We keep getting asked for a small pair of curved nail scissors, for people who trim their own fingernails at the bathroom mirror. The cut should follow the outline of the nail and be clean from the throat right to the points. People swap hands to do the other set of nails, so thumb and finger of either hand must fit: finger openings of at least 22 x 16 mm. Closed, the pair has to slip into the flat pocket of a travel case, so no more than 110 mm long, 60 mm wide and 10 mm thick. Keep it under 15 g, because it's a tool for small, careful movements.

A tough thumbnail shouldn't need more than about 40 N of squeeze. Some people will pinch as hard as they can, say 80 N, and nothing should bend or break. Someone will also tug on one handle when the scissors are stuck in a bag, so each handle has to stay on under a 150 N pull. They'll live in a damp bathroom and go through the dishwasher now and then: no rust, nothing going soft. Buyers won't adjust or oil them, so they should work as they leave us.

We'd make about 200,000 pairs a year, as a mid-priced product, so cost matters but it isn't the bargain bin. We're a cutlery shop with some plastic moulding. Two things to design around: we can't grind small bores to size, and we don't have a bench of skilled people to bend and set every pair by hand.

**Design reasoning**

**What the hand and the nail ask for**

The squeeze acts at the finger loops and the cut moves from throat to points, so the lever ratio falls all through the stroke. I put the points 32 mm ahead of the pivot and the loop centres 52 mm behind it. A 40 N squeeze then gives 40 x 52/10 = 208 N on a nail 10 mm from the pivot, and 65 N at the points. The 110 mm limit would allow 10 mm more blade, but at 42 mm the gain at the points drops from 1.6 to 1.2. I stay at 100 mm overall.

The points must sweep out of the plane of the loops to follow a nail. Both blades curve upward from 4 mm ahead of the pivot at 100 mm radius, which lifts the tips 4 mm. A 60 mm radius would lift them 6.9 mm and, with the loops reaching 3.1 mm below the mating face, break the 10 mm thickness limit. The pivot area stays flat so that the blades can turn.

**Steel where it cuts, plastic where it is held**

One option is steel from point to loop. A comfortable loop takes about 1.2 cm³, which in steel is 9.4 g, so two loops alone would pass 15 g. A flat loop blanked with the blade would be light enough, but would put a narrow strip edge against the finger. I choose steel blades with plastic handles.

The blades are 440A stainless at 57 HRC. The commoner 420 reaches about 55 HRC, on the soft side for an edge that nobody will sharpen; with more carbon, 440A stays keen longer. Type 304 resists water better but can't be hardened to hold an edge. The handles are PBT with 30% glass: it takes up little water, where nylon swells and loses stiffness.

Each blade is 1.6 mm thick, with a shank 4.4 mm wide. If a full pinch meets something hard, the neck of the shank, 39 mm from the loop centre, sees 80 x 39/4.5 = about 700 MPa, roughly half the yield of this steel. The notch that holds the handle leaves 3.1 mm of tang, 25 mm from the loop centre. Even with no help from the plastic it sees 80 x 25/2.3 = 870 MPa, below yield, and on the side that is squeezed, not stretched. The outer face is ground down ahead of the pivot, from 1.0 mm thick at 10 mm out to 0.6 mm at the points, so that they reach into the corner of a nail.

**Keeping two curved edges together**

Two curved faces nest only when closed. Once one turns, they would ride on each other and hold the edges apart. Each mating face therefore falls away 1 degree behind its edge, so that the edges touch first.

They also need pressure. Bending each pair by hand is ruled out, so I form it into the lower blade: free, it curves 2 degrees further than it sits in the closed pair. Spread over 28 mm, that puts its tip 28 x 0.035/2 = 0.5 mm over. Closing the pair bends it back like a leaf spring. I estimate 2 N between the edges at the tips and 8 N mid-blade, still to be tested.

Seen from above, each edge is one straight line that runs on as the outer side of the shank, so one 65 degree bevel can follow it all the way. Along the shank the bevel stands off 0.25 mm and leaves a blunt land. At the tips the edges cross by 0.4 mm.

**The pivot**

A screw could be retightened, but someone must set it, and buyers won't. A shouldered rivet fixes the gap by its length, so every variation in blade thickness becomes looseness or binding. I use a plain 304 rivet, 2.9 mm in diameter, and spin its tail down until the loops close with 1 to 2 N. The tail fills a countersink in the lower blade and holds the rivet fast there. The upper blade turns on it in a 3.0 mm hole.

That 0.1 mm of play comes from reaming the hole soft and hardening afterwards, since we can't grind bores. With the scatter of both parts it may reach 0.18 mm. The blade then shifts 0.09 mm at the pivot, which at the tips is 0.09 x 84/52 = 0.15 mm, and 0.25 mm of crossing remains.

**Loops, pegs and one mould**

Each loop has a 25 x 18.5 mm opening and a long rounded slope toward the finger. A round peg on each meets its partner on the centre line when the tips have crossed. Further squeeze then passes from loop to loop and not through the blades. The peg is 2.8 mm across with a 1.4 mm flat on its end: 80 N over 1.54 mm² is 52 MPa, which the glass-filled plastic bears.

The sleeve is centred on the blade's tang, with 1.2 mm of plastic on each face, but the loop is centred on the mating face. Turned over, the same handle fits the other blade with both loops in one plane. One mould serves both.

A pushed-on handle would need glue and a fitted slot. Moulding over the finished blade needs neither, and the plastic fills a half-round notch in the tang. Under a 150 N pull the plastic in the notch mouth carries 150/(4.4 x 1.6) = 21 MPa in shear. Just beyond the tang, where the pull is about 8 mm off line, I estimate that bending and tension together stay under about 40 MPa.

**Making them**

At 400,000 blades a year a progressive die pays. It pierces, notches, curves and parts 1.8 mm annealed strip. The holes are reamed and countersunk soft, then the blades are hardened and ground. The blank carries 0.4 mm extra along the edge, so that the bevel removes the whole sheared face. Corners are rounded for the die and for hardening.

The handle mould parts flat on the mating face, with 2 degrees of draft on the sleeve. I gate it on the loop, near the peg, so that the flow fronts meet in the ring and not at its root. The rivet is cold headed in one blow. Nothing is bought complete; strip, wire and plastic come in.

Assembly runs in this order: mould a handle on each blade, lay the upper half on the lower, oil the pivot, drop the rivet in from above, and spin the tail with the head on an anvil. Last come a look at the tip crossing and a test cut. A rare pair at the end of every tolerance has its pegs trimmed there.

**Check against the brief**

- Size: met, 100 x 53 x 7.7 mm closed, against 110 x 60 x 10 mm.
- Mass: met, 12 to 13 g, under the 15 g limit.
- Finger openings: met, 25 x 18.5 mm where 22 x 16 mm is asked.
- Either hand: the loops fit. The blades lap for one hand only, so in the other the thumb tends to part the edges and only the spring resists. To be tested.
- Clean cut from throat to points: to be tested.
- Tough nail at 40 N: to be tested.
- Full pinch of 80 N: the pegs and shanks hold by calculation. The plastic rings and sleeves, which bend when something hard keeps the pegs apart, have yet to be worked out, and must be thickened if they fall short. With something hard caught at the very points, 80 x 52/32 = 130 N acts there. A blade 2.4 mm wide 5 mm back would see about 1,300 MPa, close to yield, and a hardened point that snaps can fly into an eye. I make both blades 2.9 mm wide there, at some cost in reach into the corner of a nail. That brings the stress to 1,300 x (2.4/2.9)² = about 890 MPa, under two thirds of yield. Before release both blades must stand this pinch on hard wire. To be tested.
- 150 N pull: the notch and sleeve hold by calculation. The ring's bending must still be worked out, and the ring thickened if it falls short; to be tested, because the plastic is weaker where the flows meet.
- Rust and hot water: to be tested. 440A is less rustproof than 304, and PBT ages slowly in hot water.
- No adjustment: none is needed when new, but none is possible later. Wear under the rivet head loosens the throat first, and a dishwasher can wash out the oil. To be tested.
- Shop limits: met for bores, as none is ground. No hand setting of blades is planned, but hardening can warp them and upset the 0.5 mm spring. A trial batch must show that they come out true; if not, they have to cool clamped between shaped plates.
- Cost: not costed.

design.py (build123d, millimetres) builds the pieces and their assembly, and ends with product, the parts list, where each made piece names the folder of its shop programs. Its other words: bodies: what moves as one, the first standing still; joins: how the copies of a body hold; joints: a tree, each at 0 in the pose drawn; holds_by: the pair that keeps a setting, or hand, or load; stops: copies that meet at the end of a range; order: each copy with the way it comes from, and how far; show: about six seconds of the product at work; stands: false if it is held, hung or bolted down; set: formed after fitting; yearly: how many are made in a year; spec: the ratings, loads, sizes and flows of such a product.

FILE: design.py
"""Curved manicure scissors. Each piece has its origin on the pivot, in the plane where the blades meet."""
from math import asin, cos, degrees, radians, sin, tan

from build123d import *

LENGTH, WIDTH = 100, 53

# Blades
BLADE_T = 1.6  # ground on both faces from 1.8 strip
TIP_X, TIP_W = -32, 0.7
EDGE_SLANT, EDGE_OFFSET = 7, 4.1  # the edges cross by 0.4 at the tips, and run on as the outer sides of the shanks
EDGE_ANGLE = 65
EDGE_STOCK, STOCK_X = 0.4, (-3.5, -5.5)  # for the bevel to take off the whole sheared face; where it starts and is full
RUN_OFF = 0.25  # the bevel stands off the shank and leaves it a blunt land
POINT_END, BACK_MID, HEEL = (-28, -2), (-14, -2.88), (3.2, -4.2)  # along the back, wide enough behind the points for a full pinch
POINT_R, HEEL_R = 7, 4
SHANK_START, SHANK_W = 12.4, 4.4
CURVE_X, CURVE_R = -4, 100  # both tips sweep up from here
# The lower blade is curved further than it sits, evenly to its tip (0.5 there): the edges press with 2 N at the tips and 8 N mid-blade
BOW = 2  # degrees
RELIEF = 1  # degrees that each mating face falls away behind its edge, so that only the edges touch
RELIEF_OUT = (2, 0.1)  # length and height of its run-out before the pivot
TAPER_X, RUN_OUT, RUN_OUT_SLANT = -6.5, 3.5, 8  # the ramp at the root of the ground taper
ROOT_T, TIP_T = 1, 0.6  # at the ends of the taper
TANG_END, TANG_END_W, TANG_TAPER = 35, 3, 6
NOTCH_AT, NOTCH_R, NOTCH_DEPTH = 27, 1.5, 1.3  # locks the handle on
CORNER_R = 1
PIVOT_HOLE, SINK_D = 3, 3.4  # the upper blade turns on the rivet; both holes are countersunk outside

# Handles
FINGER_L, FINGER_W, LOOP_W = 25, 18.5, 24
CREST = 0.9  # in from the outside of the loop
LOOP_T, COVER = 6.2, 1.2  # the cover lies on both faces of the tang
MOUTH = 18.2
SLEEVE_OUT, SLEEVE_IN = 0.9, 5.4  # at the mouth, to each side of the edge line
OUT_SLANT, IN_SLANT = 8, 4.5
BLEND_R, JOIN_R, SLEEVE_R, NOSE_L, NOSE_H = 6, 1.5, 1.1, 0.7, 0.4
DRAFT = 2
PEG_D, PEG_R, PEG_ROOT_R = 2.8, 0.7, 0.5  # the flat end bears a full pinch

# Rivet: spun down until the blades drag, so it leaves no end play
HEAD_D, HEAD_R, DIMPLE_D = 4, 0.3, 1.6
HEAD_H, DIMPLE_H = 0.8, 0.1
RIVET_D, NECK_R = 2.9, 0.2  # the shank fills the lower blade's hole and has 0.1 of play in the upper one
CLINCH_D, CLINCH_H = 3.8, 0.7  # the tail as set

OPENING = 127  # the back of the lower blade's curve first touches the upper shank
OVAL = FINGER_L / FINGER_W
LOOP_L = LOOP_W * OVAL
LOOP_X, LOOP_Y = TIP_X + LENGTH - LOOP_L / 2, (WIDTH - LOOP_W) / 2
SWEEP = degrees(asin((CURVE_X - TIP_X) / CURVE_R))
BEVEL_R = CURVE_R / cos(radians(EDGE_SLANT)) ** 2  # the curve, seen square to the edge
FACE_WAY = Vector(0, 1).rotate(Axis.X, -RELIEF)  # the lay of both mating faces, across the blade
PIVOT = (0, 0, LOOP_T / 2)
UPPER, LOWER = 1, -1  # the side of the mating face on which a blade lies


def on_shank(along, inward=0):
    """A point along the edge line from the pivot, and in from it."""
    return Vector(along, EDGE_OFFSET - inward).rotate(Axis.Z, EDGE_SLANT)


def on_line(start, slant, x):
    return Vector(x, start.Y + (x - start.X) * tan(radians(slant)))


def on_edge(x):
    return on_line(on_shank(0), EDGE_SLANT, x)


def on_curve(share, above=0):
    """(x, z) at a share of the way along the curve, and above the mating face."""
    turn = radians(SWEEP * share)
    return Vector(CURVE_X - (CURVE_R - above) * sin(turn), CURVE_R - (CURVE_R - above) * cos(turn))


def taper_points(side):
    """(x, z) of the ramp's start clear of the steel, then of the taper's root, middle and end past the tip."""
    start, root = [(x - CURVE_X) / (TIP_X - CURVE_X) for x in (TAPER_X, TAPER_X - RUN_OUT)]
    taper = [on_curve(root + (1 - root) * k, side * (ROOT_T + (TIP_T - ROOT_T) * k)) for k in (0, 0.5, 1.1)]
    return [on_curve(start, side * BLADE_T) * 2 - taper[0], *taper]


def face_points(side):
    """The same for the relieved mating face, which leaves the cutting edge on the curve."""
    face = [p + (0, side * on_edge(p.X).Y * tan(radians(RELIEF))) for p in map(on_curve, (0, 0.5, 1.1))]
    return [Vector(CURVE_X + RELIEF_OUT[0], -side * RELIEF_OUT[1]), *face]


def taper_way(side):
    """The lay of the taper, across the blade."""
    return Vector(0, 1).rotate(Axis.Z, -side * RUN_OUT_SLANT)


def bevel_plane(side):
    """Square to the cutting edge where the curve starts, facing the handle."""
    along = Vector(1, 0).rotate(Axis.Z, side * EDGE_SLANT)
    return Plane((CURVE_X, side * on_edge(CURVE_X).Y, 0), x_dir=along.rotate(Axis.Z, 90), z_dir=along)


def bevel_axis(side):
    across = bevel_plane(side)
    return Axis(across.origin + (0, 0, BEVEL_R), across.x_dir)


def blade_outline(side):
    point, neck = on_edge(TIP_X) - (0, TIP_W), on_shank(SHANK_START, SHANK_W)
    edge = [on_edge(STOCK_X[0]), *[on_edge(x) + (0, EDGE_STOCK) for x in (STOCK_X[1], TIP_X)]]
    tang = [on_shank(TANG_END, SHANK_W), on_shank(TANG_END, SHANK_W - TANG_END_W), on_shank(TANG_END - TANG_TAPER)]
    notch = on_shank(NOTCH_AT, SHANK_W + NOTCH_R - NOTCH_DEPTH)
    with BuildSketch() as outline:
        with BuildLine():
            Polyline(HEEL, neck, *tang, *edge, point)
            RadiusArc(point, POINT_END, -POINT_R)
            ThreePointArc(POINT_END, BACK_MID, HEEL)
        make_face()
        with Locations(notch):
            Circle(NOTCH_R, mode=Mode.SUBTRACT)
        fillet(outline.vertices().sort_by_distance(notch)[:2], CORNER_R)
        fillet([outline.vertices().sort_by_distance(corner)[0] for corner in (neck, *tang[:2])], CORNER_R)
        fillet(outline.vertices().sort_by_distance(HEEL)[0], HEEL_R)
        if side == LOWER:
            mirror(about=Plane.XZ, mode=Mode.REPLACE)
    return outline.sketch


def blade(side, hole):
    outline, thick = blade_outline(side), side * BLADE_T
    lean, root = thick / tan(radians(EDGE_ANGLE)), bevel_plane(side)
    run_off = root.x_dir * side * RUN_OFF
    with BuildPart() as part:
        # Curved strip, cut to the outline
        with BuildSketch(Plane.XZ):
            with BuildLine():
                Polyline(on_curve(0), (LOOP_X, 0), (LOOP_X, thick), on_curve(0, thick))
                ThreePointArc([on_curve(share, thick) for share in (0, 0.5, 1.05)])
                Polyline(on_curve(1.05, thick), on_curve(1.05, -thick), on_curve(0, -thick), on_curve(0))
            make_face()
        extrude(amount=LOOP_Y, both=True)
        extrude(outline, amount=LOOP_Y, both=True, mode=Mode.INTERSECT)
        # Taper of the outer face, and relief of the mating face
        for points, way, clear in (taper_points(side), taper_way(side), 4 * thick), (face_points(side), FACE_WAY, -4 * thick):
            with BuildSketch(Plane.XZ):
                with BuildLine():
                    ThreePointArc(points[1:])
                    Polyline(points[-1], points[-1] + (0, clear), points[0] + (0, clear), *points[:2])
                make_face()
            extrude(amount=LOOP_Y, dir=way, both=True, mode=Mode.SUBTRACT)
        # Bevel: keen round the curve, then running off to a blunt land along the shank
        with BuildSketch(root) as wedge:
            Polygon((lean, -thick), (lean, 2 * thick), (-2 * lean, 2 * thick), align=None)
        revolve(wedge.sketch, bevel_axis(side), 2 * SWEEP, mode=Mode.SUBTRACT)
        extrude(wedge.sketch, 2 * RUN_OUT, dir=root.z_dir * RUN_OUT + run_off, mode=Mode.SUBTRACT)
        extrude(Pos(run_off) * wedge.sketch, LOOP_X, dir=root.z_dir, mode=Mode.SUBTRACT)
        with Locations(Plane((0, 0, thick), z_dir=(0, 0, side))):
            CounterSinkHole(hole / 2, SINK_D / 2, counter_sink_angle=90)
    return part.part


def make_upper_blade():
    return blade(UPPER, PIVOT_HOLE)


def make_lower_blade():
    return blade(LOWER, RIVET_D)


def loop():
    """A ring with its crest near the outside and a long slope toward the finger, stretched to an oval."""
    crest = LOOP_W / 2 - CREST
    with BuildPart() as ring:
        with BuildSketch(Plane.YZ):
            with BuildLine():
                EllipticalCenterArc((crest, 0), CREST, LOOP_T / 2, start_angle=-90, arc_size=180)
                EllipticalCenterArc((crest, 0), crest - FINGER_W / 2, LOOP_T / 2, start_angle=90, arc_size=180)
            make_face()
        revolve(axis=Axis.Z)
        scale(by=(OVAL, 1, 1), about=(0, 0, 0))
    return Pos(LOOP_X, LOOP_Y) * ring.part


def half_sleeve(height):
    """The sleeve on one side of the mating face, with rounded edges and a chamfered nose."""
    outer, inner = on_shank(MOUTH, -SLEEVE_OUT), on_shank(MOUTH, SLEEVE_IN)
    knee = on_line(outer, OUT_SLANT, LOOP_X - LOOP_L / 2 + CREST / 3)
    end = LOOP_Y + CREST
    with BuildPart() as half:
        with BuildSketch() as plan:
            Polygon(inner, on_line(inner, IN_SLANT, LOOP_X), (LOOP_X, end), (knee.X, end), knee, outer, align=None)
            fillet(plan.vertices().sort_by_distance(knee)[0], BLEND_R)
        extrude(amount=height, taper=DRAFT)
        nose, rim = half.faces().sort_by(Axis.X)[0], half.edges().group_by(Axis.Z)[-1]
        fillet(rim - nose.edges() - [rim.sort_by(Axis.X)[-1], rim.sort_by(Axis.Y)[-1]], SLEEVE_R)
        nose = half.faces().sort_by(Axis.X)[0]
        chamfer(nose.edges().sort_by(Axis.Z)[1:], NOSE_H, NOSE_L, reference=nose)
    return half.part


def handle_body():
    ring, sleeve = loop(), [half_sleeve(BLADE_T + COVER), half_sleeve(COVER).mirror(Plane.XY)]
    with BuildPart() as body:
        add(sleeve)
        # Loop, blended to the sleeve all round
        with BuildSketch(Pos(LOOP_X, LOOP_Y)):
            Ellipse((FINGER_L + LOOP_L) / 4, (FINGER_W + LOOP_W) / 4)
        extrude(amount=LOOP_T, both=True, mode=Mode.SUBTRACT)
        add(ring)
        fillet(body.faces().filter_by(Plane.XY).sort_by(Axis.Z)[0].edges().filter_by(GeomType.BSPLINE), JOIN_R)
        # Peg that stops the blades when the tips have crossed
        with BuildSketch(Plane.XZ), Locations((LOOP_X, 0)):
            Circle(PEG_D / 2)
        extrude(amount=-(LOOP_Y - LOOP_W / 2 + CREST))
        peg = body.faces().filter_by(GeomType.CYLINDER).sort_by(Axis.X)[-1]
        fillet(peg.edges().filter_by(GeomType.BSPLINE), PEG_ROOT_R)
        fillet(body.faces().sort_by(Axis.Y)[0].edges(), PEG_R)
    return body.part


def make_handle():
    """The sleeve is centred on the tang, the loop on the mating face: turned over, it fits the lower blade with both loops in one plane."""
    body, insert = handle_body(), make_upper_blade()
    with BuildPart() as handle:
        add(body)
        add(insert, mode=Mode.SUBTRACT)
    return handle.part


def rivet(tail):
    """The head and shank on a tail, given as (r, z) from its end."""
    neck, top = (RIVET_D / 2, BLADE_T), BLADE_T + HEAD_H
    with BuildPart() as part:
        with BuildSketch(Plane.XZ) as section:
            Polygon(*tail, neck, (HEAD_D / 2, BLADE_T), (HEAD_D / 2, top), (DIMPLE_D / 2, top), (0, top - DIMPLE_H), align=None)
            rows = section.vertices().group_by(Axis.Y)
            fillet([row.sort_by(Axis.X)[-1] for row in (rows[0], rows[-1])], HEAD_R)
            fillet(section.vertices().sort_by_distance(neck)[0], NECK_R)
        revolve(axis=Axis.Z)
    return part.part


def make_rivet():
    """The spun tail fills the lower blade's countersink, which holds the rivet fast in that blade."""
    end, sink = -BLADE_T - CLINCH_H, (SINK_D - RIVET_D) / 2
    return rivet([(0, end), (CLINCH_D / 2, end), (CLINCH_D / 2, -BLADE_T), (SINK_D / 2, -BLADE_T), (RIVET_D / 2, sink - BLADE_T)])


if __name__ == "__main__":
    handle = make_handle()
    assembly = Compound(children=[
        Location(PIVOT) * make_lower_blade(),  # Lower blade-1
        Location(PIVOT) * make_upper_blade(),  # Upper blade-1
        Location(PIVOT, (180, 0, 0)) * handle,  # Handle-1
        Location(PIVOT) * handle,  # Handle-2
        Location(PIVOT) * make_rivet(),  # Rivet-1
    ])

product = {
    "name": "Curved manicure scissors",
    "yearly": 200000,
    "pieces": {
        "Lower blade": {"folder": "lower_blade", "material": "stainless steel 440A", "finish": "stainless steel"},
        "Upper blade": {"folder": "upper_blade", "material": "stainless steel 440A", "finish": "stainless steel"},
        "Handle": {"folder": "handle", "material": "PBT-GF30", "finish": "#fa8a1e plastic"},
        "Rivet": {"folder": "rivet", "material": "stainless steel 304", "finish": "stainless steel", "set": True},
    },
    "bodies": {"lower half": ["Lower blade-1", "Handle-1", "Rivet-1"], "upper half": ["Upper blade-1", "Handle-2"]},
    "joins": [["Handle-1", "Lower blade-1", "overmould"], ["Handle-2", "Upper blade-1", "overmould"], ["Rivet-1", "Lower blade-1", "stake"]],
    "joints": [{"name": "open", "type": "hinge", "on": "lower half", "moves": "upper half", "at": PIVOT, "axis": [0, 0, 1],
                # The rivet draws the bowed blades together, and their friction keeps them where they are left
                "range": [0, OPENING], "holds_by": ["Lower blade-1", "Upper blade-1"]}],
    "stops": [{"joint": "open", "at": 0, "between": ["Handle-1", "Handle-2"]},
              # Far beyond use the curve wedges under the other shank
              {"joint": "open", "at": OPENING, "between": ["Lower blade-1", "Upper blade-1"]}],
    "order": [
        # Each handle is moulded in place on its tang, not slid on
        {"put": ["Lower blade-1"]},
        {"put": ["Handle-1"], "from": [1, 0, 0], "travel": 20},
        {"group": "upper half", "steps": [{"put": ["Upper blade-1"]}, {"put": ["Handle-2"], "from": [1, 0, 0], "travel": 20}]},
        {"put": ["@upper half"], "from": [0, 0, 1], "travel": 15},
        {"put": ["Rivet-1"], "from": [0, 0, 1], "travel": 10},  # oiled, then its tail is spun down until the loops close with 1 to 2 N
    ],
    "show": [{"move": {"open": angle}, "seconds": seconds} for angle, seconds in [(75, 1.5), (0, 1.5), (35, 0.8), (0, 0.7), (35, 0.8), (0, 0.7)]],
    "stands": False,  # held in the hand
    "spec": {"size": [LENGTH, WIDTH, None], "grams": 13,
             "loads": [{"joint": "open", "newtons": 80},  # a full pinch of thumb and finger
                       *[{"on": copy, "newtons": 150, "way": [1, 0, 0]} for copy in ("Handle-1", "Handle-2")]]},  # a pull on each tang
}
